We make pool equipment and sell through pool dealers. Owners of private pools want a robotic pool cleaner that does the floor and walls unattended, and we have none in the middle of our range.

1. Volume is 30,000 a year. This is a middle-priced product: cost matters in every piece, but returns for leaks would cost us more.
2. It must clean floor and walls, steer itself, and travel at 8 m/min or more.
3. It must filter at least 12 m³/h, catch leaves and fine sand in one run, and hold 3.5 litres or 1 kg of debris.
4. The owner must be able to empty it without turning it over.
5. It may be at most 460 mm wide, 490 mm long and 325 mm high without its cable, and weigh at most 9 kg dry.
6. It runs from our existing poolside supply: 29 V DC, through a three-core floating cable 9 mm across. It may take 150 W at its end of the cable.
7. It must be sealed to IP68 at 5 m depth, in chlorinated or salted water, and stand in the sun between runs.
8. Owners lift it out full of water, by hand or by the cable. Either way it must bear 200 N, and it must drain by itself.
9. Whatever opens for emptying must, when open, take a push of 30 N at its free edge.
10. It must survive a jam on a step or drain cover at full drive effort.
11. Hair at the pump, and worn running parts, must be reachable with a cross-head screwdriver.

We have our own moulding, rubber, assembly and tank-test lines. Regular suppliers cover metalwork, machining, springs, electronics, extrusions, textiles, motors and seals.

**Design reasoning**

**What the brief asks of the machine**

Four cases size it: a 200 N lift by handle or cable, a jammed drive, 5 m of water on the seals (49 kPa), and 150 W shared between pumping and driving. At 30,000 a year, moulds pay for nearly every piece.

**1. Pump in front, basket behind**

The basket must lift out upward, so nothing may stand over it. Putting it on top of the motors fails on height: 22 mm of ground clearance, a 114 mm motor unit and a 193 mm basket make 329 mm, before any duct or lid. The motor unit therefore lies between the front wheels and the basket behind it. The result is 412 mm over the side covers, 440 mm over tracks and rear brush, and about 293 mm high.

**2. The hull is the suction chamber**

Water enters a 160 x 24 mm throat, lifts a silicone flap, passes the basket walls into the hull, and goes through the pump to the jets. A closed canister round the basket would stop leakage past the filter, but it adds a moulding as large as the basket. I keep the open hull with 0.15 mm laps, though with these alone an estimated three tenths of the flow may bypass the basket.

A coarse insert holds leaves off two mesh panels and two pleated ones. Its inside averages 196 x 112 mm over 190 mm of height, about 4 litres.

**3. One drive motor for two tracks**

Two track motors would steer well. With a 110 W pump, though, two 30 W drives need 170 W. Two 15 W motors would fit the supply, but still need a second gearhead, shaft seal, cap and motor bridge. One 30 W gearmotor drives the right front wheel instead. The right track turns the rear wheel, the rear brush carries power across, and the left track follows.

- Speed: 110 rpm x 12/54 = 24.4 rpm at the wheel. On a 130.8 mm pitch circle that is 10 m/min.
- Torque: 1.8 N m x 4.5 = 8.1 N m at the wheel before losses. The front brush takes an estimated 0.5 N m x 54/13 = 2.1 N m. Climbing with an estimated 6 N of weight in water takes 0.4 N m. The rest covers the tracks, seal and meshes.
- Jam: 2.8 N m on the pinion's 12 mm pitch radius gives 233 N at the teeth, or 248 N along the line of action. Over 14.5 mm of engaged width the module 2 acetal tooth sees 233/(14.5 x 2 x 0.245) = 33 MPa.
- Shaft: 248 N acts 22 mm beyond the middle of a 608 bearing. With torsion, the 8 mm stainless shaft sees about 120 MPa there, and slightly more where its square end begins. The bearing carries under 600 N.
- Cross drive: a jam of the left track puts 2.8 x 4.5 x 25/46 = 6.8 N m through the rear brush. Two keys in its 50 mm PVC tube share that at about 2 MPa on average.

The TPU tracks run on fixed centres and go on 6 mm short, which saves a tensioner. The front brush turns at 102 rpm and scrubs. The rear brush mostly rolls: its tips run only about 14% faster than the tracks (40.5/35.4).

**4. Steering with the pump's own water**

A rotary cup round the impeller sends water to a rear jet or to either side. At a stop the side jet gives an estimated 10 N, 0.24 m ahead of the rear axle. That is 2.4 N m if it leaves straight sideways, and more as the duct turns it rearward, against an estimated 1 N m of resistance. A 2 W gearmotor gives 0.15 x 52/12 = 0.65 N m at the cup, which swings 112 degrees each way in about 2 s. The rear louvres aim at least 40 degrees upward, so the jet presses the tail onto floor or wall.

The axial impeller is 65 mm across and needs an estimated 0.23 N m at 2,800 rpm. The motor is rated at 0.28 N m.

**5. One dry unit for motors and board**

Three motors and the board share a glass-filled PP housing. At 5 m the water presses its round cover shut with 49 kPa x π x 65² mm² = 650 N, so under water the clips only have to hold it in place. A ring and nine ribs under the cover bear that load. O-rings close the joints and twin-lip seals close the shafts.

The pump motor takes 110 W and gives 67 W to the shaft, which leaves about 40 W of heat inside plastic. The motor is therefore screwed metal to metal onto a brass flange in the inflow. At an estimated 0.2 K/W the flange runs about 8 K above the water.

**6. Lifting it out**

Two screws join the handle, through the shell, to hollow chassis posts, at almost the same y as the hand's pull. Each carries 100 N on about 7 mm of full thread, roughly 1 MPa of shear in the plastic. The cable pulls 60 mm off centre and puts up to 200 x 164/208 = 158 N on the nearer one, 1.7 MPa. The cable's moulded grommet bears under the cowl, so a pull never reaches the plug. Drain slots over the rear brush have a rubber flap that suction shuts and outflow opens.

**7. Balance in water**

Two steel bars in the left pocket balance the drive motor on the right. Foam floats on the front posts lighten the nose.

**8. Materials**

- ASA outside, for sun.
- PP for chassis, ducts and basket.
- Acetal for wheels and gears, HDPE for the bushes, which run wet.
- EPDM for skirts, flap, seal and brush sleeves.
- Stainless screws and springs.

**Making**

- Body, wheels, gears, ducts and basket: injection moulded, with draft. Faces where mould halves shut on each other lean 3 degrees or more where the shape allows. Slides form side openings.
- Mesh panels: PP moulded over die-cut polyester mesh.
- Skirts, drain flap and sleeves: pressed rubber. The check flap is die-cut.
- Brush tubes: extruded PVC, sawn. Trim weights: sawn bar.
- Pump flange: hot-forged, then turned, so that the motor's pilot and the shaft seal are cut in one chucking.
- Bought: motors, bearing, seals, O-rings, connectors, cable, lamp, pins and screws.

**Assembly**

1. Press the bearing into the drive cap, draw in the drive motor's shaft, then fit the seal.
2. Build flange, pump motor, diverter motor and board onto the cover. Plug in the drive motor's 200 mm lead, and clip the unit shut.
3. Fit impeller, diverter pinion and diverter.
4. Fit skirt, flap, springs and weights to the chassis. Lower in the motor unit and add its pinion outside the side wall.
5. Connect cable and lamp. Add floats, band, duct and hatch, and clip the cable to the duct.
6. Lower the shell with handle and cowl along the cable, and pull the grommet home.
7. Fit brushes, wheels, tracks and side covers.
8. Drop in the basket and pin on the lid.

For service, the side covers' clips are pressed back from inside the hull; then one screw per wheel frees wheels and tracks. With the basket out, one screw frees the hatch behind the impeller.

**Check against the brief**

The changes called for below are not yet in the model; its hull seams, for one, still lack the soft sealing strips (point 3).

1. Volume: suits moulding. Price: not costed; that must be done before moulds are ordered. Leaks: each closed motor unit must pass the tank test before it is built in.
2. Speed: met, 10 m/min at the motor's rated point. Wall climbing and steering: to be tested. Steering by jet is the price of a single drive motor.
3. Filtered flow: missed. About 15 m³/h is estimated through the pump, but with three tenths bypassing only 10.5 m³/h is filtered. Before the body moulds are released, the hull's seams must be given soft sealing strips, as mouldings this large can't be relied on to fit closer. The 0.15 mm laps leave a strip no room, so its seats have still to be worked out along the chassis's ledge, between band and shell and round the lid, and with them whether the screws and the lid's latch can squeeze it. At most a tenth may then bypass (15 x 0.9 = 13.5 m³/h), and the filtered flow is to be measured in the test tank. Volume: met, about 4 litres. Catching fine sand in spite of that bypass, and carrying 1 kg: to be tested.
4. Emptying upright: met, the basket lifts straight up once the lid is open.
5. Size: met, 412 x 440 x 293 mm. Mass: met, 7.5 kg planned; a piece-by-piece estimate gives 7.9 kg.
6. Power: met, at rated load with 110 + 30 + 2 W = 142 W. In a jam the drive may take 2.1 A x 24 V = 50 W before the controller stops it. With 5 W for a starting diverter, lamp and board, and the pump at full power, that would make 110 + 50 + 5 = 165 W. The controller must therefore be made to slow the pump to 90 W or less as soon as the drive exceeds its rated current, which costs a little flow for that moment and leaves 90 + 50 + 5 = 145 W.
7. IP68 at 5 m, and life in sun and pool water: to be tested. The flange's brass CW617N can lose its zinc in such water and the 304 springs can pit, so they must change to a dezincification-resistant brass and to 316.
8. Lifting at 200 N and draining: to be tested. The screw threads have margin, 1.7 MPa against some 20 MPa for ASA; the handle bar's bending is not yet proven, and must be calculated before its mould is released.
9. Open cover: to be tested. 30 N at 256 mm is 7.7 N m, taken on a stop only about a centimetre from the hinge: some 770 N, for which stop, lugs and pins have still to be calculated.
10. Jam: the shaft holds by calculation, about 120 MPa against 200 MPa of yield for 316 steel. The pinion's 33 MPa is half of acetal's yield, but only if the teeth bear over their full width, and the front wheel's plastic stub is estimated to tilt 2.6 degrees. Stub and side frame must therefore be stiffened, by ribs or glass-filled PP, and then the whole path is to be tested.
11. Service with one screwdriver: to be tested. Behind the hatch the impeller can be reached only while the diverter's window faces the rear, so the controller must park the diverter there at the end of each run. After a run cut short at the supply it may stand elsewhere, and another run then has to end by itself first. The running parts' screws are cross-head, but the side covers' square barbs are awkward to reach, and need a slope that lets go under a pull, or an opening for the screwdriver.

design.py (build123d, millimetres) builds the pieces and their assembly, and ends with product, the parts list, where each made piece names the folder of its shop programs. Its other words: bodies: what moves as one, the first standing still; joins: how the copies of a body hold; joints: a tree, each at 0 in the pose drawn; after: joints that move first; holds_by: the pair that keeps a setting, or hand, or load; stops: copies that meet at the end of a range; couples: gears, screws, belts and cables; rolls: how it runs on the floor; springs: their two ends; cables: drawn only; order: each copy with the way it comes from, and how far; show: about six seconds of the product at work; comes_out: pulls right out; along: threaded on before the wire is fixed; limbs: a latch, tab or flap that bends as part of its piece; yearly: how many are made in a year; spec: the ratings, loads, sizes and flows of such a product; drives: what moves each axis; tools: tool points with their payload. Part 1 of 4:

FILE: design.py
"""Robotic pool cleaner: two tracks, two brushes, a pump with three jets and a top-loading basket.

x runs across (+x is the cable side), y to the rear, z up; the origin lies on the floor under the front axle.
Body mouldings are built in that frame; wheels, gears and bushes about their own axis, x = 0 on the centre plane.
"""
import math
from functools import cache

from build123d import *


DRAFT = 0.7
SHUT_OFF = 3  # the lean of faces on which a mould's halves shut
WALL = 2.6
ROUND, ROOT = WALL / 2, 0.8  # radii of the inside corners between walls, and at the roots of ribs and bosses
SCREW, PILOT, CLEAR, BOSS = 4.2, 3.3, 4.6, 8.6  # thread-forming screw and its moulded holes

# ---- Running gear
FRONT_R, REAR_R, WHEELBASE = 70, 40, 330  # over the track's lugs
FRONT_AXLE, REAR_AXLE = (0, FRONT_R), (WHEELBASE, REAR_R)
TRACK_X = (167, 205)
WHEEL_X = (168, 199)
LUGS, LUG_HIGH, BELT, PITCH_DEPTH = 47, 3, 3, 4.6
TRACK_TEETH, TOOTH_HIGH, FRONT_TEETH, REAR_TEETH = 110, 4, 46, 25
TRACK_STRETCH = 1  # the wheels stand so far into the track: it is moulded 6 mm short, and goes on with some 20 N in each run
MODULE, RING_TEETH, PINION_TEETH, BRUSH_TEETH = 2, 54, 12, 13
PINION_ANGLE, BRUSH_ANGLE = 20, 237.5  # about the front axle, from +y toward +z
GEAR_X = (168.5, 185)
RING_RELIEF = (113.4, 2.5)  # across and deep: the ring gear's teeth stand back from the drive cap's nose
SPOKE_RIBS, SPOKE_RIB = (-6, 0, 6), [(51, 5), (36, 5), (14, 11)]  # their places across a spoke, and a rib's heights along it
FRAME_X = 165  # outer face of the chassis
STUB_END, DISC_X, DISC_R = 199.3, 193, 20
WEB_Y, WEB_THICK, WEB_Z, WEB_NOTCH = -7.3, 4.2, (55, 150), (150, 132)  # the web behind a front stub; the shell's edge passes through its notch
WEB_KNEE, WEB_TURN = 140, 60  # where it bends, and by how much, to meet the tub's nose squarely
FORK_X, HUB_X, BUSH_FLANGE = 180, 161, 20  # outer face of the rear fork, inner end of the rear wheel's journal
COVER_X, COVER_EDGE, COVER_WALL, COVER_GAP, COVER_LAND = 206, 200, 3.2, 7.5, 63.1
COVER_POSTS = [(s, side * t) for s, t in ((104, 26), (236, 15)) for side in (1, -1)]  # along and across the track's axis
COVER_CLIPS = ((92, -1), (246, 1))
SPAN = math.hypot(WHEELBASE, FRONT_R - REAR_R)
SLANT = math.degrees(math.atan2(FRONT_R - REAR_R, WHEELBASE))


def polar(radius, angle, centre=(0, 0)):
    return centre[0] + radius * math.cos(math.radians(angle)), centre[1] + radius * math.sin(math.radians(angle))


DRIVE_AXLE = polar(MODULE * (RING_TEETH - PINION_TEETH) / 2, PINION_ANGLE, FRONT_AXLE)
BRUSH_AXLE = polar(MODULE * (RING_TEETH - BRUSH_TEETH) / 2, BRUSH_ANGLE, FRONT_AXLE)

# ---- Brushes
FRONT_TUBE, FRONT_HALF, FRONT_TIP, FRONT_FINS, FRONT_SEGMENTS = 40, 131, 36, 15, 19
REAR_TUBE, REAR_HALF, REAR_TIP, REAR_FINS = 50, 150, 40.5, 16
FRONT_SEAM = 270 - 4 * 360 / FRONT_FINS  # between two fins, facing forward
REAR_SLITS, FOAM_X = (8, 36, 64), (94, 121)
TUBE_WALL, TUBE_KEY, SLEEVE_WALL = 2, 3, 1.8
FRONT_PLUG, REAR_PLUG = (18, 0.25, 0.2), (45, 0.2, 0.45)  # length, play and taper in the tube; the rear tube is the axle that keeps its wheels square
HOLDER_SCREWS = (23, 48)  # above the brush's axis

# ---- Skin: sections lie in planes that rise to the rear, counted upward from the band's top edge
RISE, BAND_Z, WIDEST_Y = math.tan(math.radians(16)), 154, 100
#        height, front, rear, half width, fullness in front and behind, taper to the rear
SKIN = [(-95, -58, 358, 186, 3.3, 4.6, 0.07), (-40, -48, 346, 182, 3.5, 4.5, 0.10), (0, -40, 335, 177, 3.6, 4.4, 0.14),
        (27, -34, 315, 166, 3.7, 4.2, 0.16), (54, -28, 289, 155, 3.7, 4.0, 0.16), (90, -23, 249, 149, 3.5, 3.9, 0.15),
        (155, -20, 185, 141, 3.0, 3.8, 0.13)]
#         y, top, drop at x = 150, fullness
CROWN = [(-50, 289, 46, 2.5), (20, 290, 48, 2.4), (70, 288, 47, 2.2), (120, 288, 40, 2.3), (180, 289, 28, 2.5),
         (240, 292, 19, 3), (300, 293, 14, 3), (350, 292, 12, 3)]
RIB_PITCH, RIB_WIDE, RIB_HIGH = 9, 2.2, 1.1
SKIN_WALL, TOP_WALL, TOP_RIM, SEAM = 3.3, 2.8, 6, 0.15  # the pump draws from the hull, so its seams and laps are kept close
NOSE_EDGE = [(-70, 88), (-50, 91), (-45, 93.5), (-34, 101), (-27, 111), (-15, 129), (3, 142), (9, 146)]
BAND_EDGE = [NOSE_EDGE[-1], (134, 124), (375, 182)]
BAND_END, BROW_Z = 354.4, 283.3
SKIRT_SEAM = (280, 228)  # y where the lid's skirt leaves the band, and where it meets the crown
HANDLE_OPENING = [(45, 235), (70, 240), (84, 250), (88, 262), (80, 269), (45, 274.5)]
OPENING_Z, BEZEL, PANEL_SEAM = (233.5, 277), 3, 69  # the seam as a height of the skin
HAND_HOLE = (84, 24, 68)  # half width, front, rear
LID_EDGE = [(190, 130), (155, 116), (110, 103), (62, 96), (49, 66)]
JET_RISE = 40  # of the rear louvres, in degrees
WINDOW_Z, WINDOW_SIZE = 112, (52, 7)
LID_FOOT, LID_OPENS = -1.1, 95  # the lower edge of the lid's skirt, as a height of the skin
HINGE, HINGE_R, HINGE_LUG, KNUCKLE, PIN = (322, 253), 3.3, (54, 67), 5, 3
HINGE_THROAT = (5.7, 6.5)  # a lug's inner corner, ahead of the axis and under it
TROUGH = [(30, 13.3), (48, 13.1), (65, 12.3), (80, 10.9), (101, 8.1)]  # x, and the radius that the skirt's edge needs
LATCH_PIVOT, LATCH_OPENS, LATCH_SPRING_Y = (78, 276), 16, 85
HOOK_X, CATCH_Z = (17, 28), 266.5
LINER_Z, LINER_WALL, LINER_SCREWS = 243, 2.2, [(x, 166) for x in (-92, -60, 60, 92)]
GROMMET, GROMMET_Z, GROMMET_HOLE = (60, 11), 229.9, 20.4  # the hole passes the coupling at the swivel
GROMMET_FLANGE = (32, 4)  # across and thick
FRONT_POST, FRONT_POST_Z = (104, 3.5), 232
COWL_SCREW, COWL_SCREW_Z, COWL_DEPTH = (108, 58), 243, 13.5  # its rim lies so far under the crown
REAR_POST, REAR_POST_Z = (131.5, 160), 202  # the floor of the shell's well lies above the shell's lower edge
BAND_SCREWS = [((166.6, 72), 170), ((92, 313), 196)]  # place and height of the boss

# ---- Chassis
FLOOR_Z, TUB_FRONT, TUB_REAR = 22, -38, 308
THROAT_Y, THROAT, THROAT_Z = 176, (80, 12), 54  # half sizes of the intake slot
POCKET, POCKET_X, POCKET_SCREWS = (140, 212, FLOOR_Z + WALL, 75.8), 149, ((131, 50.2), (221, 50.2))
SKIRT_PLUGS = [(x, THROAT_Y + side * 28) for x in (-120, -60, 0, 60, 120) for side in (1, -1)]
SKIRT_GATE = (88, 10)  # half width, height
DRAIN_SLOPE, DRAIN_PLUGS = ((278.5, 62), (297, 87)), [(x, 301) for x in (-72, -24, 24, 72)]
SKID, SKID_Z = (0, 116), 7.5
BASKET_SPRINGS = [(side * 88, 236) for side in (1, -1)]
FLOAT_Z, WEIGHT_THICK = (123.5, 177.5), 6

# ---- Motor unit. At 2,800 rpm the pump takes 0.23 N m and moves about 15 m3/h; it draws from the hull, whose seams let up to three tenths of that past the basket
PUMP = (0, DRIVE_AXLE[0])
POT_R, POT_RIM, POT_WALL, POT_Z = 62.8, 71, 2.8, (112, 160)
COVER_Z = POT_Z[1] + 3
POT_FEET, POT_FOOT_Z = [(0, -9), (22, 88), (-22, 88)], 96
CLIP_ANGLES, CLIP_HALF, BEAD = (0, 60, 120, 180, 230, 310), 8, (2.4, 1)  # the bead that a clip catches: wide at the clip's edges, high
COVER_GLAND, CAP_GLAND = (62.5, 64.9, 3, 4.4), (23.7, 25.25, 2.2, 3.1)  # the O-ring's seat and bore as radii, the lengths of lead-in and gland
COVER_KEY = (4, 68.4)  # half width, and radius of its inner face
CAP_X, GEARHEAD_X, CAP_EAR, EAR_HALF = -140, -139, 35, 9
BEARING_X, DRIVE_SEAL_X, NOSE_END, NOSE_D = -152, -160.5, -167.7, 24.9
MOTOR_PILOT, VALVE_PILOT, PILOT_HIGH = 25, 10, 2  # the centring bosses on the motors' faces
FLANGE_R, FLANGE_SPIGOT, FLANGE_Z, FLANGE_BOSS, FLANGE_PEG = 33.5, 25, COVER_Z + 2.5, (12.5, COVER_Z + 8), polar(31.3, 0)
PUMP_SEAL_Z = POT_Z[1] + PILOT_HIGH + 0.2
DRIVE_SCREWS = [polar(17.5, a, DRIVE_AXLE) for a in (45, 135, 225, 315)]
PUMP_HOLES = [polar(20, a) for a in (45, 135, 225, 315)]
PUMP_SCREWS, FLANGE_HOLES = [(x, y + PUMP[1]) for x, y in PUMP_HOLES], [*((at, 4.3) for at in PUMP_HOLES), (FLANGE_PEG, 2.5)]
VALVE_MODULE, VALVE_TEETH, VALVE_PINION_TEETH = 1.5, 52, 12
VALVE_SWING, VALVE_WINDOW, VALVE_SILL, VALVE_LUG = 112, 72, 192, 4  # window and stop lug as half angles
VALVE_MOTOR = polar(VALVE_MODULE * (VALVE_TEETH + VALVE_PINION_TEETH) / 2, 270, PUMP)
VALVE_HUB_Z = COVER_Z + 8
VALVE_SCREWS = [(VALVE_MOTOR[0] + side * 15, VALVE_MOTOR[1]) for side in (1, -1)]
SOCKET, SOCKET_Z, SOCKET_FLAT, LAMP_GLAND = polar(50.8, -31, PUMP), COVER_Z + 3, 4.5, polar(52, 215, PUMP)
BOARD_R, BOARD_CUT, BOARD_Z, BOARD_SCREWS = (30.5, 59), 14, 146, [polar(54, a) for a in (-9, 90, 189)]
CONNECTORS = {"J1": (42, 0), "J2": (37, 26), "J3": (-38, 24), "J4": (-40, -6), "J5": (-48, 7)}  # from the pump's axis
IMPELLER_Z, BLADES, INLET_BARS = (176, 193), (0, 120, 240), 18
VALVE_Z, VALVE_R, DUCT_Z, DUCT_GAP = (178, 225.5), 35.6, (187, 228.8), 2
DUCT_POSTS = [polar(52, a, PUMP) for a in (16, 90, 164)]
DUCT_SCREWS = [(side * x, y) for x, y in ((128, 42), (86, 99)) for side in (1, -1)]
CHIMNEY, CHIMNEY_Z = (44, 96, 115.5), LINER_Z - SEAM  # inside: half width, front, rear
HATCH_RAIL, HATCH_SCREW = 2.8, (57.5, 112)
JET_MOUTH, JET_TAPE = [(63.5, 190), (120, 190), (113.5, 225.6), (59.5, 225.6)], 3  # a side arm's open end, as y and z
COVER_RIB_ANGLES = (-9, 24, 57, 90, 123, 156, 189, 235, 305)
CABLE_BEND = (Vector(*SOCKET, SOCKET_Z + 21), Vector(*GROMMET, GROMMET_Z - GROMMET_FLANGE[1]))  # an S from the plug to the grommet, guided in its middle
CABLE_CLIP = (CABLE_BEND[0] + CABLE_BEND[1]) / 2
CABLE_TILT = 2 * math.degrees(math.atan2(GROMMET[0] - SOCKET[0], CABLE_BEND[1].Z - CABLE_BEND[0].Z))
CLIP_ARM, CLIP_R, CLIP_TAB = 13, 5.7, 2.4
CLIP_SCREW, CLIP_Y = polar(CLIP_ARM, -CABLE_TILT, (CABLE_CLIP.X, CABLE_CLIP.Z)), CABLE_CLIP.Y + CLIP_R
LAMP_PLUG, LAMP_PLUG_Z = (-63, -14), (142, 164)

# ---- Basket
BASKET_Y, BASKET, BASKET_Z = 199, (115, 70), (46, 222)  # centre, half sizes over the walls, bottom and shoulder
COLLAR, COLLAR_Z, LIP_Z = (105, 65), 239.5, LINER_Z + 0.5
PANEL_HALF, PANEL_THICK, PANEL_DEEP, MESH = (96, 54), 3, (9.5, 7.4), 0.3  # long and short panel; deep over their ribs
PANEL_KEY, TOP_FLANGE = (5, 13), 6  # half width and length of the tab that centres a long panel
CATCH_HALF, CATCH_THICK, SIDE_BARB_Z = 5, 1.5, 30  # the panels' tongues and barbs
BAIL_Z, BAIL_REACH, BAIL_Y = 231, 114, (68, 72.2)
INSERT, INSERT_WALL = (COLLAR[0], COLLAR[1] - 1.8), 2.1  # narrower than the collar by the barbs of the bail's pins
DOOR_HINGE, DOOR_Z, INLET_Z = (68, 41), 43, 76


# ================================================================ Drafted features
def spot(axis, level, u, v):
    """A point at a level along an axis; u, v are the two other coordinates in the order x, y, z."""
    return Vector({"X": (level, u, v), "Y": (u, level, v), "Z": (u, v, level)}[axis])


def lean(length, draft=DRAFT):
    return abs(length) * math.tan(math.radians(draft))


def rect(u0, u1, v0, v1, r=0):
    return [(u0, v0, r), (u1, v0, r), (u1, v1, r), (u0, v1, r)]


def around(centre, half_u, half_v, r=0):
    return rect(centre[0] - half_u, centre[0] + half_u, centre[1] - half_v, centre[1] + half_v, r)


def both(half):
    """A symmetric outline from its +u half."""
    return [*half, *((-p[0], *p[1:]) for p in reversed(half) if p[0])]


def pair(place):
    return [place, (-place[0], place[1])]


def hexagon(across, centre=(0, 0)):
    return [polar(across / math.sqrt(3), 60 * k, centre) for k in range(6)]


def outline(axis, level, points, inset=0.0):
    """A closed wire through (u, v) or (u, v, corner radius), set in by inset."""
    flat = [Vector(p[0], p[1]) for p in points]
    sense = math.copysign(1, sum(a.cross(b).Z for a, b in zip(flat, flat[1:] + flat[:1])))
    corners = []
    for k, p in enumerate(flat):
        come, go = (p - flat[k - 1]).normalized(), (flat[(k + 1) % len(flat)] - p).normalized()
        turn = math.atan2(come.cross(go).Z, come.dot(go)) * sense
        tip = p + Vector(-come.Y - go.Y, come.X + go.X) * (sense * inset / (1 + come.dot(go)))
        r = max(points[k][2] - inset * math.copysign(1, turn), 0.2) if any(points[k][2:]) else 0
        back = r * math.tan(abs(turn) / 2)
        run = [tip - come * back, tip + (go - come).normalized() * (r / math.cos(turn / 2) - r), tip + go * back] if r else [tip]
        corners.append([spot(axis, level, q.X, q.Y) for q in run])
    edges = []
    for run, following in zip(corners, corners[1:] + corners[:1]):
        edges += [Edge.make_three_point_arc(*run)] if len(run) == 3 else []
        edges.append(Edge.make_line(run[-1], following[0]))
    return Wire(edges)


def prism(axis, root, end, points, draft=DRAFT, inset=0.0):
    """An outline extruded from root to end, narrowing by the draft."""
    first = outline(axis, root, points, inset)
    if not draft:
        return Solid.extrude(Face(first), spot(axis, end - root, 0, 0))
    return Solid.make_loft([first, outline(axis, end, points, inset + lean(end - root, draft))], ruled=True)


def block(x0, x1, y0, y1, z0, z1):
    return prism("Z", z0, z1, rect(x0, x1, y0, y1), 0)


def turned(axis, centre, profile):
    """A profile of (radius, level) or (radius, level, corner radius) revolved about an axis."""
    points = [(level, centre[0] + r, *corner) if axis == "X" else (centre[0] + r, level, *corner) for r, level, *corner in profile]
    face = Face(outline("Y" if axis == "Z" else "Z", centre[1], points))
    return Solid.revolve(face, 360, Axis(spot(axis, 0, *centre), spot(axis, 1, 0, 0)))


def peg(axis, root, end, centre, d, draft=DRAFT):
    """A boss, pin or hole, d across at its root."""
    return turned(axis, centre, [(0, root), (d / 2, root), (d / 2 - lean(end - root, draft), end), (0, end)])


def pilot(axis, mouth, end, centre, d=PILOT):
    """The hole of a thread-forming screw, with its lead-in."""
    step, r = math.copysign(0.6, end - mouth), d / 2 + 0.07
    return turned(axis, centre, [(0, mouth), (r + 0.45, mouth), (r, mouth + step), (r - lean(end - mouth, 0.55), end), (0, end)])


def mirrored(*solids):
    """Features on the +x side with their twins."""
    return [*solids, *(s.mirror(Plane.YZ) for s in solids)]


def cut(*solids):
    add(list(solids), mode=Mode.SUBTRACT, clean=False)


def join(*solids):
    add(list(solids), clean=False)


def keep(solid):
    add(solid, mode=Mode.INTERSECT, clean=False)


def common(a, b):
    return Compound(a.intersect(b).solids())


def rounded(pocket, radius, floor):
    """The room of a pocket, with a fillet round the floor that lies the given way."""
    return pocket.fillet(radius, pocket.faces().sort_by(Axis((0, 0, 0), floor))[-1].edges())


def join_rounded(part, radius, *solids):
    """Joins ribs, bosses or walls to a part, with a fillet round their roots."""
    join(*solids)
    fillet(part.edges(Select.NEW), radius)


def gear(axis, root, end, teeth, module, phase, tip=1.0, foot=1.25, backlash=0.3, draft=0.55):
    """Involute teeth at 20 degrees, one of them at the angle phase; tip and foot in modules from the pitch circle."""
    pitch = module * teeth / 2
    base = pitch * math.cos(math.radians(20))

    def roll(r):
        angle = math.acos(min(base / r, 1))
        return math.tan(angle) - angle

    def section(level, thin):
        low, high = pitch - foot * module - thin, pitch + tip * module - thin
        start = max(low, base)
        half = lambda r: math.degrees((math.pi * module / 4 - backlash / 2 - 1.1 * thin) / pitch + roll(pitch) - roll(r))
        at = lambda r, k, side: spot(axis, level, *polar(r, phase + 360 * k / teeth + side * half(r)))
        edges = []
        for k in range(teeth):
            rising, falling = ([at(r, k, side) for r in (start, (start + high) / 2, high)] for side in (-1, 1))
            edges += [Edge.make_line(at(low, k, -1), rising[0])] if low < base else []
            edges += [Edge.make_three_point_arc(*rising), Edge.make_line(rising[2], falling[2]), Edge.make_three_point_arc(*falling[::-1])]
            edges += [Edge.make_line(falling[0], at(low, k, 1))] if low < base else []
            edges.append(Edge.make_line(at(low, k, 1), at(low, k + 1, -1)))
        return Wire(edges)

    return Solid.make_loft([section(root, 0), section(end, lean(end - root, draft))], ruled=True)


# ================================================================ The skin
def blend(rows, at):
    """The row at a place between the given ones, on curves that never overshoot them."""
    rates = [[(v - u) / (b[0] - a[0]) for u, v in zip(a[1:], b[1:])] for a, b in zip(rows, rows[1:])]
    slopes = [rates[0], *([2 * p * q / (p + q) if p * q > 0 else 0 for p, q in zip(a, b)] for a, b in zip(rates, rates[1:])), rates[-1]]
    k = max(min(sum(row[0] <= at for row in rows) - 1, len(rows) - 2), 0)
    h = rows[k + 1][0] - rows[k][0]
    t = (at - rows[k][0]) / h
    return [(1 + 2 * t) * (1 - t) ** 2 * a + t * (1 - t) ** 2 * h * p + t * t * (3 - 2 * t) * b + t * t * (t - 1) * h * q
            for a, b, p, q in zip(rows[k][1:], rows[k + 1][1:], slopes[k], slopes[k + 1])]


def level(y, height=0.0):
    """The point (y, z) of a section plane."""
    return y, BAND_Z + height + RISE * y


def skin_point(height, angle, inset=0.0):
    if inset:
        here = skin_point(height, angle)
        along = skin_point(height, angle + 0.1) - skin_point(height, angle - 0.1)
        normal = along.cross(skin_point(height + 0.5, angle) - skin_point(height - 0.5, angle)).normalized()
        outward = along.cross(Vector(0, -RISE, 1)).normalized()
        return here - outward * (inset / outward.dot(normal))
    front, rear, half, full_front, full_rear, taper = blend(SKIN, height)
    u, v = polar(1, angle)
    n, depth, taper = (full_rear, rear - WIDEST_Y, taper) if v > 0 else (full_front, WIDEST_Y - front, 0)
    k = (abs(u) ** n + abs(v) ** n) ** (-1 / n)
    return Vector(half * k * u * (1 - taper * (k * v) ** 2), *level(WIDEST_Y + depth * k * v, height))


def skin_section(height, inset):
    edges = []
    for first, count in ((-162, 16), (-18, 24)):
        angles = [first + 9 * k for k in range(count + 1)]
        ways = [(skin_point(height, a + 0.5, inset) - skin_point(height, a - 0.5, inset)) * 9 for a in (angles[0], angles[-1])]
        edges.append(Edge.make_spline([skin_point(height, a, inset) for a in angles], ways, parameters=list(range(count + 1)), scale=False))
    return Wire(edges)


@cache
def skin(inset=0.0):
    """The smooth body, open-ended above and below."""
    return Solid.make_loft([skin_section(h, inset) for h in range(-92, 153, 12)])


@cache
def ribbed_skin(ribs):
    rows = [(-4, RIB_HIGH)]
    for k in range(1, ribs + 1):
        mid, top, foot = k * RIB_PITCH, RIB_WIDE / 2, RIB_WIDE / 2 + RIB_HIGH
        rows += [(mid - foot, RIB_HIGH), (mid - top, 0), (mid + top, 0), (mid + foot, RIB_HIGH)]
    rows.append(((ribs + 1) * RIB_PITCH, RIB_HIGH))
    return Solid.make_loft([skin_section(*row) for row in rows], ruled=True)


def crown_z(x, y):
    top, drop, n = blend(CROWN, y)
    return top - drop * abs(x / 150) ** n


@cache
def crown(depth=0.0):
    """All that lies under the top surface, or under a surface so far beneath it."""
    sections = []
    for y in range(-66, 375, 40):
        points = []
        for x in range(-200, 201, 25):
            slope = crown_z(x + 0.5, y) - crown_z(x - 0.5, y)
            points.append(Vector(x, y, crown_z(x, y) - depth * math.hypot(1, slope)))
        feet = [points[-1], Vector(200, y, 40), Vector(-200, y, 40), points[0]]
        sections.append(Wire([Edge.make_spline(points, parameters=list(range(len(points)))), *(Edge.make_line(a, b) for a, b in zip(feet, feet[1:]))]))
    return Solid.make_loft(sections)


def side_zone(points):
    """What an outline of (y, z) covers, seen from the side."""
    return prism("X", -230, 230, points, 0)


def shifted(points, dy=0.0, dz=0.0):
    return [(y + dy, z + dz, *rest) for y, z, *rest in points]


def nose_y(x, z):
    """Where the front of the skin lies."""
    y = -40
    for _ in range(6):
        front, _, half, n, *_ = blend(SKIN, z - level(y)[1])
        y = WIDEST_Y - (WIDEST_Y - front) * (1 - abs(x / half) ** n) ** (1 / n)
    return y


def rim_z(y):
    """The lower edge of nose and band."""
    edge = NOSE_EDGE + BAND_EDGE[1:]
    (y0, z0), (y1, z1) = next((a, b) for a, b in zip(edge, edge[1:]) if y <= b[0])
    return z0 + (z1 - z0) * (y - y0) / (y1 - y0)


# ================================================================ Shell, band, top and lid
def shell_edge():
    """The shell's lower edge from the side: nose, wheel arch, along the band, and up the lid's skirt."""
    corner = (*level(NOSE_EDGE[-1][0], -RIB_WIDE / 2), 6)
    return [NOSE_EDGE[0], *((y, z, 12) for y, z in NOSE_EDGE[1:-1]), NOSE_EDGE[-1], corner, level(SKIRT_SEAM[0], -RIB_WIDE / 2), level(SKIRT_SEAM[1], 66)]


def top_opening():
    return both([(95, -70), (95, 70, 6), (BASKET[0] + 8, 74, 8), (BASKET[0] + 8, 330)])


def shell_wells():
    """Place, underside, and inner diameter at the floor of each screw well."""
    return [(at, z, d) for place, z, d in ((FRONT_POST, FRONT_POST_Z, 9.4), (COWL_SCREW, COWL_SCREW_Z, 9.4), (REAR_POST, REAR_POST_Z, 9.4)) for at in pair(place)]


def handle_opening(grow=0.0):
    points = [(0, OPENING_Z[0]), *HANDLE_OPENING, (0, OPENING_Z[1]), *((-x, z) for x, z in reversed(HANDLE_OPENING))]
    middle, half = sum(OPENING_Z) / 2, max(x for x, _ in HANDLE_OPENING)
    points = [(x * (1 + grow / half), z + grow * (z - middle) / (OPENING_Z[1] - middle)) for x, z in points]
    return Solid.extrude(Face(Wire([Edge.make_spline([(x, -60, z) for x, z in points], periodic=True)])), (0, 70, 0))


def louvre_slots():
    return Compound([prism("X", 195, 149, [level(y, RIB_PITCH * k + h) for y, h in ((64, 2.4), (last, 2.4), (last, 6.6), (64, 6.6))], 0) for k, last in enumerate((96, 116, 118, 120, 122))])


def side_louvres():
    """Five slots between the ribs, for a side jet. They go through only where the duct stands behind them."""
    return common(louvre_slots(), prism("X", 200, 140, JET_MOUTH, 0)).solids()


def window_slot():
    face = nose_y(0, WINDOW_Z)
    return prism("Y", face - 3, face + 8, around((0, WINDOW_Z), WINDOW_SIZE[0] / 2, WINDOW_SIZE[1] / 2, 2), 0)


def shell_zone():
    return side_zone([*shell_edge(), (SKIRT_SEAM[1], 320), (-70, 320)])


@cache
def shell_room():
    """What the shell encloses, with the screw holes in the floors of its wells."""
    with BuildPart() as room:
        add(crown(TOP_RIM + SEAM + 3))
        join(prism("Z", 200, 320, top_opening(), 0))
        keep(skin(SKIN_WALL))
        fillet(room.edges(Select.NEW).filter_by(lambda edge: abs((edge @ 0.5).X) > 125), 3)  # where the deck meets the wall
        cut(*(peg("Z", z, 300, at, d + 4.4, -0.55) for at, z, d in shell_wells()))
        fillet(room.edges(Select.NEW), ROUND)
        join(*(peg("Z", z - 1, z + 4, at, CLEAR, 0) for at, z, _ in shell_wells()))
    return room.part


@cache
def make_shell():
    with BuildPart() as plain:  # the zones without ribs: nose, name panel, the brow over the handle and the bezel round its opening
        add(side_zone([(-80, 60), (300, 60), level(300, RIB_WIDE / 2), level(-80, RIB_WIDE / 2)]))
        add(prism("Y", -70, -10, both([(84, 138), (82, 144), (73, 146, 6), (65, 163.5, 6)]), 0))
        add(prism("Y", -70, 10, rect(-93, 93, 259, 295), 0))
        add(handle_opening(BEZEL))
        keep(skin(-0.35))
    with BuildPart() as seams:  # of the panel under the handle, of the cable hatch and of the louvre panels, and the blind ends of the louvres
        foot = level(-26, PANEL_SEAM)[1]
        add([block(x - 0.5, x + 0.5, -40, -10, foot, top) for x, top in ((-81, 252), (45, 240), (81, 252))])
        line = [(x, level(nose_y(x, foot) + RIB_HIGH, PANEL_SEAM)[1]) for x in range(-81, 82, 27)]
        add(prism("Y", -40, -10, [*shifted(line, 0, -0.6), *shifted(line, 0, 0.6)[::-1]], 0))
        add(mirrored(*louvre_slots().solids()))
        add(mirrored(prism("X", 140, 195, [level(56, -3), level(57, -3), level(57, 80), level(56, 80)], 0)))
        cut(skin(RIB_HIGH + 0.45))
    with BuildPart() as scoop:  # the light window lies in it
        face = nose_y(0, WINDOW_Z) - 0.35
        with BuildSketch(Plane.XY.offset(WINDOW_Z + 1.8)):
            with BuildLine():
                ThreePointArc((-60, face - 1.2), (0, face + 1.7), (60, face - 1.2))
                Polyline((60, face - 1.2), (60, face - 9.3), (-60, face - 9.3), (-60, face - 1.2))
            make_face()
        revolve(axis=Axis((0, face - 9.3, WINDOW_Z + 1.8), (1, 0, 0)))
    with BuildPart() as shell:
        add(ribbed_skin(15))
        join(plain.part)
        keep(shell_zone())
        keep(crown(TOP_RIM + SEAM))
        cut(shell_room())
        cut(handle_opening(), *(rounded(peg("Z", z + WALL, 300, at, d, -0.55), 0.6, (0, 0, -1)) for at, z, d in shell_wells()))
        cut(*mirrored(*side_louvres()), block(-40, 40, -30, -10, BROW_Z, 290))  # with a land for the sprue
        cut(scoop.part)
        cut(window_slot(), seams.part)
    return shell.part


def band_top():
    return -RIB_WIDE / 2 - SEAM


def hinge_taper(front, top):
    """What lies between the leaning flanks of a lug, behind a front that is given at the height of its throat."""
    low = HINGE[1] - 28
    flank, ahead = (lean(HINGE[1] - under - low, SHUT_OFF) for under in (4.5, HINGE_THROAT[1]))
    return prism("Z", low, top, rect(HINGE_LUG[0] - flank, HINGE_LUG[1] + flank, front - ahead, HINGE[0] + HINGE_R + 2), SHUT_OFF)


def hinge_lug():
    """A lug that leans back from the band's deck, in two cheeks."""
    (y, z), (x0, x1), (ahead, under) = HINGE, HINGE_LUG, HINGE_THROAT
    foot = level(y - ahead, band_top() - 1)[1]
    side = [polar(HINGE_R, 295, HINGE), (y - ahead, z - under), (y - ahead - lean(z - under - foot, SHUT_OFF), foot), level(y - 18, band_top() - 1), (y - 10, z - 1.5, 3), polar(HINGE_R, 115, HINGE)]
    lug = common(prism("X", x0 - 2, x1 + 2, side, 0).fuse(peg("X", x0 - 2, x1 + 2, HINGE, 2 * HINGE_R, 0)), hinge_taper(y - 25, z + 5))
    return lug.cut(prism("Z", z + 5, z - 20, rect(x0 + 4.8, x1 - 4.8, y - 25, y - HINGE_R)))


def hinge_window():
    """The way of the mould's core to the underside of a lug."""
    return hinge_taper(HINGE[0] - HINGE_THROAT[0], HINGE[1])


def skirt_trough(grow=0.0):
    """The room in which the skirt's edge dips below the band's deck."""
    slope = math.degrees(math.atan(RISE))
    reach = (HINGE[1] - level(HINGE[0], LID_FOOT)[1]) * math.cos(math.atan(RISE))
    facing_stop = slope - 90 - LID_OPENS
    foot = polar(reach + grow, facing_stop, HINGE)
    behind = side_zone([polar(40, facing_stop + turn, foot) for turn in (90, 180, 270)])
    rows = [(r + grow, x + grow) for x, r in TROUGH]
    return common(turned("X", HINGE, [(0, rows[-1][1]), *rows[::-1], *((r, -x) for r, x in rows), (0, -rows[-1][1])]), behind)


@cache
def make_band():
    top = band_top()
    front = NOSE_EDGE[-1][0] + SEAM
    with BuildPart() as room:
        add(side_zone([(-20, 60), (380, 60), level(380, top - WALL), level(-20, top - WALL)]))
        add(prism("Z", 100, 300, both([(185, -20), (185, 150), (160, 160), (128, 292, 30), (0, 303)]), 0))
        keep(skin(SKIN_WALL))
        (side, side_z), (rear, rear_z) = BAND_SCREWS
        cut(*mirrored(prism("Z", side_z, side_z + WALL, rect(side[0] - 5, side[0] + 14, side[1] - 7, side[1] + 7, 3), 0), peg("Z", rear_z, 260, rear, 13.8, -0.55)))
    with BuildPart() as band:
        add(skin(-0.35))
        keep(side_zone([(front, BAND_EDGE[0][1]), (*BAND_EDGE[1], 40), BAND_EDGE[2], level(BAND_EDGE[2][0], top), (*level(front, top), 5.7)]))
        cut(room.part)
        # the hinge: trough, a gusset on each side of each lug, and the lugs
        under_deck = side_zone([(290, 190), (370, 190), level(370, top - 1), level(290, top - 1)])
        slant = side_zone([level(304), level(304, top - 4), (350, 197), level(350)])
        gussets = mirrored(*(common(prism("Z", 255, 195, rect(x - 1.3, x + 1.3, 300, 360), 0.55), slant) for x in (HINGE_LUG[0] - 3, HINGE_LUG[1] + 3)))
        join(common(common(skirt_trough(WALL).solid().fuse(*gussets), under_deck), skin(2)))
        cut(skirt_trough())
        cut(*mirrored(hinge_window()))
        join(*mirrored(hinge_lug()))
        cut(*mirrored(peg("X", HINGE_LUG[0] - 1, HINGE_LUG[1] + 1, HINGE, PIN, 0)))
        cut(*mirrored(peg("Z", rear_z + WALL, 260, rear, 9.4, -0.55), *(peg("Z", z - 1, z + 4, at, CLEAR, 0) for at, z in BAND_SCREWS)))
        cut(block(-100, 100, BAND_END, 380, 150, 200))  # a land for the gate
    return band.part


def lid_zone(inset):
    """The lid from above."""
    edge = [LID_EDGE[0], *((x, y, 150) for x, y in LID_EDGE[1:-2]), (*LID_EDGE[-2], 8), (*LID_EDGE[-1], 3)]
    return prism("Z", 150, 320, both([(LID_EDGE[0][0], 380), *edge]), 0, inset)


@cache
def top_rim():
    """The crown with its rim, from which handle cap and lid are cut."""
    with BuildPart() as top:
        add(skin(-0.5))
        keep(crown())
        cut(crown(TOP_RIM))
    return top.part


@cache
def top_room(inset=SKIN_WALL, depth=TOP_WALL):
    return common(skin(inset), crown(depth))


def hand_hole(inset=0.0):
    half, front, rear = HAND_HOLE
    return prism("Z", 300, 255, both([(0, front - 5, 300), (half, front + 2, 18), (half, rear, 18)]), 4, inset)


def cap_bosses():
    return [(at, z + WALL) for place, z in ((FRONT_POST, FRONT_POST_Z), (COWL_SCREW, COWL_SCREW_Z)) for at in pair(place)]


@cache
def make_handle_cap():
    with BuildPart() as bay:  # between the last rib and the hand hole's lip
        add(prism("Z", 292, 255, both([(90.1, 10.15, 1.5), (90.1, 29.8, 18), (87.9, 43.7, 18), (82.4, 53.3)]), -0.55))
        cut(hand_hole(-WALL))
        fillet(bay.edges(Select.NEW).filter_by(lambda edge: edge.bounding_box().size.Z > 1), ROUND)
    with BuildPart() as frame:  # three ribs carry the robot full of water
        add(prism("Z", 292, 255, both([(92.5, -7.15, 2.5), (92.5, 30, 20), (90.2, 44.5, 20), (84.5, 54.5), (70, 54.5)]), 0.55))
        cut(*(prism("Z", 292, 255, rect(-90.1, 90.1, y + 1.15, y + 6.35, 1.5), -0.55) for y in (-6, 1.5)), bay.part)
        join(hand_hole(-WALL))  # a lip is turned down round the hand hole, so that the bar fills the hand
        keep(crown(1))
        cut(crown(COWL_DEPTH - SEAM))
    with BuildPart() as cap:
        add(top_rim())
        cut(top_room())
        ceiling = cap.faces(Select.LAST).sort_by(SortBy.AREA)[-1]
        join(frame.part, *(common(peg("Z", z, 295, at, 7.8, -0.55), crown(1)) for at, z in cap_bosses()))
        fillet([*ceiling.edges(), *cap.edges(Select.NEW)], ROOT)
        cut(hand_hole(), prism("Z", 295, 280, around((0, -2.2), 4, 0.9, 0.8)))  # the slot lets the air out of the handle
        cut(lid_zone(-SEAM))
        cut(*(pilot("Z", z, crown_z(abs(x) + 2, y) - 3, (x, y)) for (x, y), z in cap_bosses()))
    return cap.part


def bowl(inset):
    """The hollow behind the handle, or the outside of its wall."""
    rows = [(232.5, 44, 18), (236, 64, 38), (243, 79, 53), (253, 88, 63.5), (266, 91, 68), (292, 92, 69)]
    ups = (1, 0.93, 0.7, 0.35, 0.08, 0)
    return Solid.make_loft([outline("Z", z + inset * up, rect(-half, half, -90, rear, 0.42 * half), inset * math.sqrt(1 - up * up)) for (z, half, rear), up in zip(rows, ups)])


def above_ear():
    x, y = COWL_SCREW
    return prism("Y", y - 32, y + 14, [*((u, COWL_SCREW_Z + lean(1, 0.55) * (x - 4 - u)) for u in (50, 150)), (150, 280), (50, 280)], 0)


@cache
def make_cowl():
    x, y = COWL_SCREW
    ear = prism("Z", COWL_SCREW_Z - WALL, COWL_SCREW_Z + 2, [(60, y - 30), (x + 7, y - 8, 5), (x + 7, y + 7, 5), (52, y - 6)], 0).cut(above_ear())
    with BuildPart() as cowl:
        add(bowl(-WALL))
        join(peg("Z", GROMMET_Z, 262, GROMMET, GROMMET_HOLE + 12.6, -3), *mirrored(ear))
        cut(bowl(0), peg("Z", GROMMET_Z + WALL, 270, GROMMET, GROMMET_HOLE + 7.6, -3))
        keep(top_room(SKIN_WALL + SEAM, COWL_DEPTH))
        cut(peg("Z", GROMMET_Z - 5, GROMMET_Z + 5, GROMMET, GROMMET_HOLE, 0), *(peg("Z", COWL_SCREW_Z - 4, COWL_SCREW_Z + 1, at, CLEAR, 0) for at in pair(COWL_SCREW)))
        # room for the latch, and two eyes for its hooks behind the hollow
        cut(block(-48, 48, 55, 90, 273.6, 290))
        join(*mirrored(block(HOOK_X[0] - 3.6, HOOK_X[1] + 3.6, 68.8, LATCH_PIVOT[0] + 5, CATCH_Z, CATCH_Z + WALL)))
        cut(*mirrored(block(HOOK_X[0] - 0.6, HOOK_X[1] + 0.6, 71.2, LATCH_PIVOT[0] + 0.4, CATCH_Z, CATCH_Z + WALL)))
    return cowl.part


def rear_louvres():
    """Five slots between the ribs of the lid's skirt, narrower toward the band.

    Their upper walls rise and their lower walls stand upright, so that the jet leaves upward and presses the tail onto floor or wall.
    """
    slots = []
    for k, (half, wide, proud) in enumerate(((37, 2.8, 1), (42, 2.8, 1), (45, 2.8, 1), (47, 2.8, 1), (49, 2.5, 2.2))):
        _, y, z = skin_point(RIB_PITCH * (k + 1.5) - (2.1 if k == 4 else 0), 90, RIB_HIGH)
        upper, lower = (polar(side * wide, JET_RISE + 90, (y, z)) for side in (1, -1))
        outer, inner = (polar(reach, JET_RISE, upper) for reach in (proud, -6))
        section = [outer, inner, (inner[0], z - 8), (y + 8, z - 8), (y + 8, outer[1])]
        slots.append(common(prism("X", -60, 60, section, 0), prism("Z", z - 8, z + 8, rect(-half, half, y - 20, lower[0] + 0.1, 1))))
    return slots


def pin_way():
    """The hinge pin's hole runs on through the skirt's corner, for the mould's pin and for the punch."""
    return peg("X", HINGE_LUG[0] - KNUCKLE - 1, 220, HINGE, PIN + 0.3, 0)


@cache
def make_lid():
    y, z = HINGE
    with BuildPart() as skirt:
        add(ribbed_skin(6))
        keep(side_zone([level(SKIRT_SEAM[0] + 2 * SEAM, LID_FOOT), level(380, LID_FOOT), level(380, 66), level(SKIRT_SEAM[1] + 2 * SEAM, 66)]))
        keep(crown(TOP_RIM - 1))
    with BuildPart() as lid:
        add(top_rim())
        keep(lid_zone(SEAM))
        join(skirt.part)
        cut(top_room())
        cut(*rear_louvres())
        cut(lid_zone(-1).cut(lid_zone(4), crown(0.8)))  # the step along its front edge
        # knuckles inside the skirt
        web = [(y - HINGE_R, z - HINGE_R, HINGE_R - 0.1), (y + 12, z - 2.4), (y + 12, z + 16), (y - HINGE_R - 0.2, z + 16)]
        knuckles = [prism("X", x, x + KNUCKLE, web, 0) for x in (HINGE_LUG[0] - SEAM - KNUCKLE, HINGE_LUG[1] + SEAM)]
        join(common(Compound(mirrored(*knuckles)), skin(2.2)))
        cut(*mirrored(pin_way()))
        # bosses for the liner, ribs that close the latch's cradles, and its two stops
        hung = [peg("Z", LINER_Z + LINER_WALL, 300, at, 7.8, -0.55) for at in LINER_SCREWS]
        hung += mirrored(prism("Z", LATCH_PIVOT[1] + 2.7, 300, rect(33.5, 35.5, LATCH_PIVOT[0] - 2, LATCH_PIVOT[0] + 6), -DRAFT))
        shut, opened = LATCH_PIVOT[1] + WALL / 2, LATCH_PIVOT[1] + WALL / 2 + lean(11.2, LATCH_OPENS)
        hung.append(prism("Z", shut, 300, rect(-12, 12, LATCH_SPRING_Y - 0.5, LATCH_SPRING_Y + 1.3), -DRAFT))
        apron = prism("Z", shut - 3.5, 300, rect(-46, 46, LATCH_PIVOT[0] - 11, LATCH_PIVOT[0] - 9.2), -DRAFT)  # also keeps the pump from drawing past the latch
        hung.append(apron.cut(prism("Z", shut - 4, opened, rect(-33.2, 33.2, 50, 80))))
        join(common(Compound(hung), crown(1)))
        cut(*(pilot("Z", LINER_Z + LINER_WALL, crown_z(abs(u) + 2, v) - 3.2, (u, v)) for u, v in LINER_SCREWS))
        # finger grooves on the tongue
        cut(*(prism("Y", 60, 80, around((u, 290), 0.6, 290.6 - crown_z(u, 70)), 0) for u in (-26, -9, 9, 26)))
    return lid.part


def liner_sides(inset):
    half = CHIMNEY[0] + 4
    return prism("Z", LINER_Z - 1, 300, both([(half, 70), (half, 124, 6), (113, 124, 22), (113, 282, 30), (37, 316, 6), (37, 335)]), -5, inset)


def liner_body(inset):
    """The tray under the lid that closes the basket and leads the rear jet to the louvres; its floor turns up into the sides on one centre."""
    nose, tilt = CHIMNEY[1] - 4 + 1.3 * inset, lean(320 - LINER_Z) * (-1 if inset else 1)
    floor = side_zone([(nose, LINER_Z + inset), (284 - inset / 4, LINER_Z + inset, 20 - inset), (340, 258.3 + inset * 1.05), (340, 320), (nose + tilt, 320)])
    tray = common(liner_sides(inset), floor).solid()
    foot = tray.edges().filter_by(lambda edge: edge.bounding_box().max.Z < LINER_Z + 20 and edge.bounding_box().size.Y > 0.1 or (edge @ 0.5).Z < LINER_Z + 3 and abs((edge @ 0.5).X) > 50)
    foot = foot.filter_by(lambda edge: (edge @ 0.5).Y > nose + 3 and abs((edge @ 0.5).X) > 1)
    inside_nose = tray.faces().sort_by(Axis.Y)[0].edges().sort_by(Axis.Z)[:3] if inset else []
    return tray.fillet(1.5 * LINER_WALL - inset, [*foot, *inside_nose])


CRADLE_UNDERSIDE = [(LATCH_PIVOT[0] - 5.6, LATCH_PIVOT[1] - 7), (CHIMNEY[1] - 6, LINER_Z)]


@cache
def make_lid_liner():
    wall = LINER_WALL
    half, front, rear = CHIMNEY
    py, pz = LATCH_PIVOT
    with BuildPart() as liner:
        add(liner_body(0))
        cut(liner_body(wall))
        keep(top_room(SKIN_WALL + SEAM, TOP_WALL + SEAM))
        # spring seat and cradles of the latch
        join(prism("Z", LINER_Z, LINER_Z + wall, rect(-6, 6, LATCH_SPRING_Y - 5, front - 3, 1), 0), peg("Z", LINER_Z + 1, LINER_Z + 23, (0, LATCH_SPRING_Y), 4.5))
        cradle = [(CRADLE_UNDERSIDE[1][0], LINER_Z), (front - 2.6, LINER_Z), (front - 2.6, pz + 2.5), (py + 2.7, pz + 2.5), (py + 2.7, pz - 2.7, 2.6),
                  (py - 2.7, pz - 2.7, 2.6), (py - 2.7, pz + 2.5), (py - 5.3, pz + 2.5), CRADLE_UNDERSIDE[0]]
        join(*mirrored(common(prism("X", 30, 40, cradle, 0), prism("Z", LINER_Z, 290, rect(32.8, 36, 50, 100), 0.55))))
        fillet(liner.edges(Select.NEW).filter_by(lambda edge: edge.length > 20), wall / 2)
        # two ribs across its underside and two guide ribs on top
        join(*(prism("Z", LINER_Z + 1, LINER_Z - 2.5, rect(-92, 92, v - 0.8, v + 0.8), 0) for v in (180, 188)), peg("Z", LINER_Z + 1, LINER_Z - 2.5, (0, 180), 5))
        join(*mirrored(prism("Z", LINER_Z + 1, LINER_Z - 2, rect(47, 50, 150, 256), 0)))
        join_rounded(liner, wall / 2, *mirrored(prism("Z", LINER_Z + 1, LINER_Z + 26, rect(half + 5, half + 7.2, 130, 278))))
        cut(prism("Z", LINER_Z - 1, LINER_Z + 4, rect(-half, half, front, rear, 3), 0), *(peg("Z", LINER_Z - 1, LINER_Z + 4, at, CLEAR, 0) for at in LINER_SCREWS))
    return liner.part


FINGER_TAB = [(-32, -1), (-29, 8, 5), (-18, 8, 3), (-14.5, WALL / 2, ROUND), (-13.5, WALL / 2), (-13.5, -WALL / 2), (-16, -WALL / 2), (-19.5, 5.4, 1), (-27.2, 5.4, 2.5), (-29.3, -1)]
BARB_Z = CATCH_Z - LATCH_PIVOT[1] - 0.2


def hook_taper():
    """What lies between the leaning flanks of a hook, up to the back of the window over its barb."""
    return prism("Z", WALL / 2, BARB_Z - 5, rect(*HOOK_X, -9, 3), SHUT_OFF)


@cache
def make_lid_latch():
    """Built about its pivot; lifting the tab swings both hooks out of their eyes."""
    t, seat = WALL / 2, LATCH_SPRING_Y - LATCH_PIVOT[0]
    with BuildPart() as latch:
        add(prism("X", -46, 46, FINGER_TAB, 0))
        keep(prism("Z", -2, 10, rect(-46, 46, -34, -8, 3), 6))
        add(block(-32.5, 32.5, -15.5, seat + 3.5, -t, t))
        add(mirrored(peg("X", 29, 38, (0, 0), 5, 0)))
        hook = [(-4.5, -t), (-4.5, 0), (0, 0), (0, -t), (0.1, BARB_Z), (2, BARB_Z), (2, BARB_Z - 0.7), (-0.9, BARB_Z - 4.5), (-2.4, BARB_Z - 4.5), (-2.9, -t, ROUND)]
        add(mirrored(common(prism("X", 0, 40, hook, 0), hook_taper())))
        add(peg("Z", 0, -6, (0, seat), 4.4))
        cut(*mirrored(common(hook_taper(), block(0, 40, 0, 5, -t, t))))
    return latch.part


@cache
def make_light_window():
    face = nose_y(0, WINDOW_Z)
    half, high = WINDOW_SIZE[0] / 2 - 0.1, WINDOW_SIZE[1] / 2 - 0.1
    with BuildPart() as window:
        add(prism("Y", face + 6.5, face + 4.4, around((0, WINDOW_Z), half + 5, high + 2.1, 2), 0))
        add(prism("Y", face + 4.4, face + 0.6, around((0, WINDOW_Z), half, high, 1.9)))
        add(prism("Y", face + 6.5, face + 2.4, around((0, WINDOW_Z), half - 2, high - 1.6, 1)), mode=Mode.SUBTRACT)
    return window.part

# ================================================================ Chassis
TUB_DRAFT, TUB_HALF, NOSE_R, CORNER = 0.6, 163.2, 268, (108, 60)


def tub(inset):
    """The tub's outside, or its inside at one wall."""
    def plan(z):
        grow = lean(z - FLOOR_Z, TUB_DRAFT) - inset
        half, nose, corner = TUB_HALF + grow, NOSE_R + grow, CORNER[1] + grow
        hub = (CORNER[0], TUB_REAR - CORNER[1])
        front = TUB_FRONT + 1 + NOSE_R - math.sqrt(nose ** 2 - half ** 2)
        start = math.degrees(math.acos((half - hub[0]) / corner))
        right = [Vector(*polar(corner, a, hub), z) for a in (start, (start + 90) / 2, 90)]
        left = [Vector(-p.X, p.Y, z) for p in reversed(right)]
        return Wire([Edge.make_three_point_arc((-half, front, z), (0, TUB_FRONT + 1 - grow, z), (half, front, z)), Edge.make_line((half, front, z), right[0]),
                     Edge.make_three_point_arc(*right), Edge.make_line(right[2], left[0]), Edge.make_three_point_arc(*left), Edge.make_line(left[2], (-half, front, z))])
    return Solid.make_loft([plan(FLOOR_Z + inset), plan(215)], ruled=True)


def brush_arches(inset):
    reach = FRONT_TIP + 2
    y, z = BRUSH_AXLE
    (y0, z0), (y1, z1) = DRAIN_SLOPE
    return [prism("X", -200, 200, [(-90, 0), (y + reach + 0.9, 0), (y + reach, z + reach, reach), (-90, z + reach)], 0, -inset),
            prism("X", -200, 200, [(y0 - 1.5, 0), (400, 0), (400, z1), (y1, z1, 2), (y0, z0, 6)], 0, -inset),
            *mirrored(prism("Z", 0, 86 + inset, rect(149, 200, 270, 330), inset=-inset))]


def hollow_posts():
    """Place, top, and bore at the top of the posts that are cored from below."""
    return [*((at, FRONT_POST_Z, 12) for at in pair(FRONT_POST)), *((at, REAR_POST_Z - 13, 11.6) for at in pair(REAR_POST)), *((at, POT_FOOT_Z, 10) for at in POT_FEET)]


def tub_room(inset):
    y0, y1, _, z1 = POCKET
    with BuildPart() as room:
        add(tub(inset))
        cut(*brush_arches(inset))
        cut(*mirrored(prism("Z", z1 + inset, 0, rect(POCKET_X - inset, 180, y0 - inset, y1 + inset, 3), -DRAFT)))
        cut(prism("Z", THROAT_Z - WALL + inset, 0, around((0, THROAT_Y), *THROAT, 2), -DRAFT, -inset))
    return room.part


def under_rim(above):
    """What lies below the ledge that follows the lower edge of nose and band."""
    return [(-70, 0), (375, 0), *((y, z + above) for y, z in BAND_EDGE[:0:-1]), *((y - 0.6 * above, z + 0.9 * above) for y, z in (NOSE_EDGE[-1], NOSE_EDGE[-2], NOSE_EDGE[-3], NOSE_EDGE[-5])), (-70, NOSE_EDGE[0][1] - 4 + above)]


def teardrop(axis_level, big, small, front=(0, 0), rear=(SPAN, 0)):
    """A wire round two circles, across x."""
    heading = math.degrees(math.atan2(rear[1] - front[1], rear[0] - front[0]))
    side = 90 - math.degrees(math.asin((big - small) / math.dist(front, rear)))
    a, b = ([spot("X", axis_level, *polar(r, heading + t, c)) for t in turns] for r, c, turns in ((big, front, (side, 180, -side)), (small, rear, (-side, 0, side))))
    return Wire([Edge.make_three_point_arc(*a), Edge.make_line(a[2], b[0]), Edge.make_three_point_arc(*b), Edge.make_line(b[2], a[0])])


def drop_plate(root, end, gap, draft=DRAFT, **ends):
    """A plate that lies gap inside the track's outline."""
    return Solid.make_loft([teardrop(x, FRONT_R - g, REAR_R - g, **ends) for x, g in ((root, gap), (end, gap + lean(end - root, draft)))], ruled=True)


def on_track_axis(along, across=0):
    return polar(across, 90 - SLANT, polar(along, -SLANT, FRONT_AXLE))


def frame_face(z):
    """x of the side frame's drafted inner face."""
    return FRAME_X - 2.3 - lean(z, 0.55)


def tub_ribs():
    """Upright ribs round the tub's rear and under the nose; they flare into the ledge."""
    def rib(x, y, heading, bottom, top, flare, knee=14):
        out, side = Vector(*polar(1, heading)), Vector(*polar(1, heading + 90))
        rows = []
        for z, proud in ((bottom, 1), (top - knee, 1.2), (top + 2, flare), (top + 60, flare)):
            base, half = Vector(x, y, z) + out * lean(z - FLOOR_Z, TUB_DRAFT), 1.5 + lean(z - bottom, 0.55)
            rows.append(Wire.make_polygon([base - out * 1.6 - side * half, base + out * proud - side * (half - 0.3), base + out * proud + side * (half - 0.3), base - out * 1.6 + side * half]))
        return Solid.make_loft(rows, ruled=True)

    hub = (CORNER[0], TUB_REAR - CORNER[1])
    ribs = [rib(TUB_HALF, y, 0, on_track_axis(y)[1] + 54 - y / 11, rim_z(y), min(6, (282 - y) / 6), 9) for y in range(166, 270, 8)]
    ribs += [rib(*polar(CORNER[1], a, hub), a if a > 45 else 0, 90, rim_z(polar(CORNER[1], a, hub)[1]), min(9, (a - 21) / 4)) for a in (28, 35, 42, 50, 57.5, 65, 72.5, 80, 87.5)]
    ribs += [rib(x, TUB_REAR, 90, 90, rim_z(TUB_REAR), 10) for x in range(4, CORNER[0] - 4, 8)]
    nose = [(x, TUB_FRONT + 1 + NOSE_R - math.sqrt(NOSE_R ** 2 - x ** 2)) for x in range(4, 128, 8)]
    ribs += [rib(x, y, 270, 75, rim_z(y - 6), 5.5 + x / 60, 17) for x, y in nose]
    return mirrored(*common(Compound(ribs), side_zone(under_rim(5.4))).solids())


def stub_web():
    """Ties a side frame to the tub's nose behind the brush holder."""
    outer, inner = (WEB_KNEE, WEB_Y - WEB_THICK / 2), (WEB_KNEE + lean(WEB_THICK, WEB_TURN / 2), WEB_Y + WEB_THICK / 2)
    plan = [(FRAME_X - 1, outer[1]), (*outer, ROUND + WEB_THICK), polar(13, 180 - WEB_TURN, outer), polar(11, 180 - WEB_TURN, inner), (*inner, ROUND), (FRAME_X - 1, inner[1])]
    notch = prism("X", FRAME_X, WEB_NOTCH[0], rect(-20, 20, WEB_NOTCH[1], WEB_Z[1] + 1))
    return common(prism("Z", WEB_Z[1], WEB_Z[0], plan, 0.55).cut(notch), side_zone(under_rim(5.4)))


def wall_openings():
    """Holes through the side frames, which the mould's side slides form."""
    holes = [peg("X", FRAME_X + 1, 158, (BRUSH_AXLE[0], BRUSH_AXLE[1] + up), CLEAR, 0) for up in HOLDER_SCREWS]
    holes += [prism("X", FRAME_X + 1, 158, [on_track_axis(s + way * a, t) for a, t in ((-1.9, -6.2), (1.4, -6.2), (1.4, 6.2), (-1.9, 6.2))]) for s, way in COVER_CLIPS]
    return [*mirrored(*holes), turned("X", DRIVE_AXLE, [(0, -FRAME_X - 1), (NOSE_D / 2 + 0.15, -FRAME_X - 1), (NOSE_D / 2 + 0.1, -158), (0, -158)])]
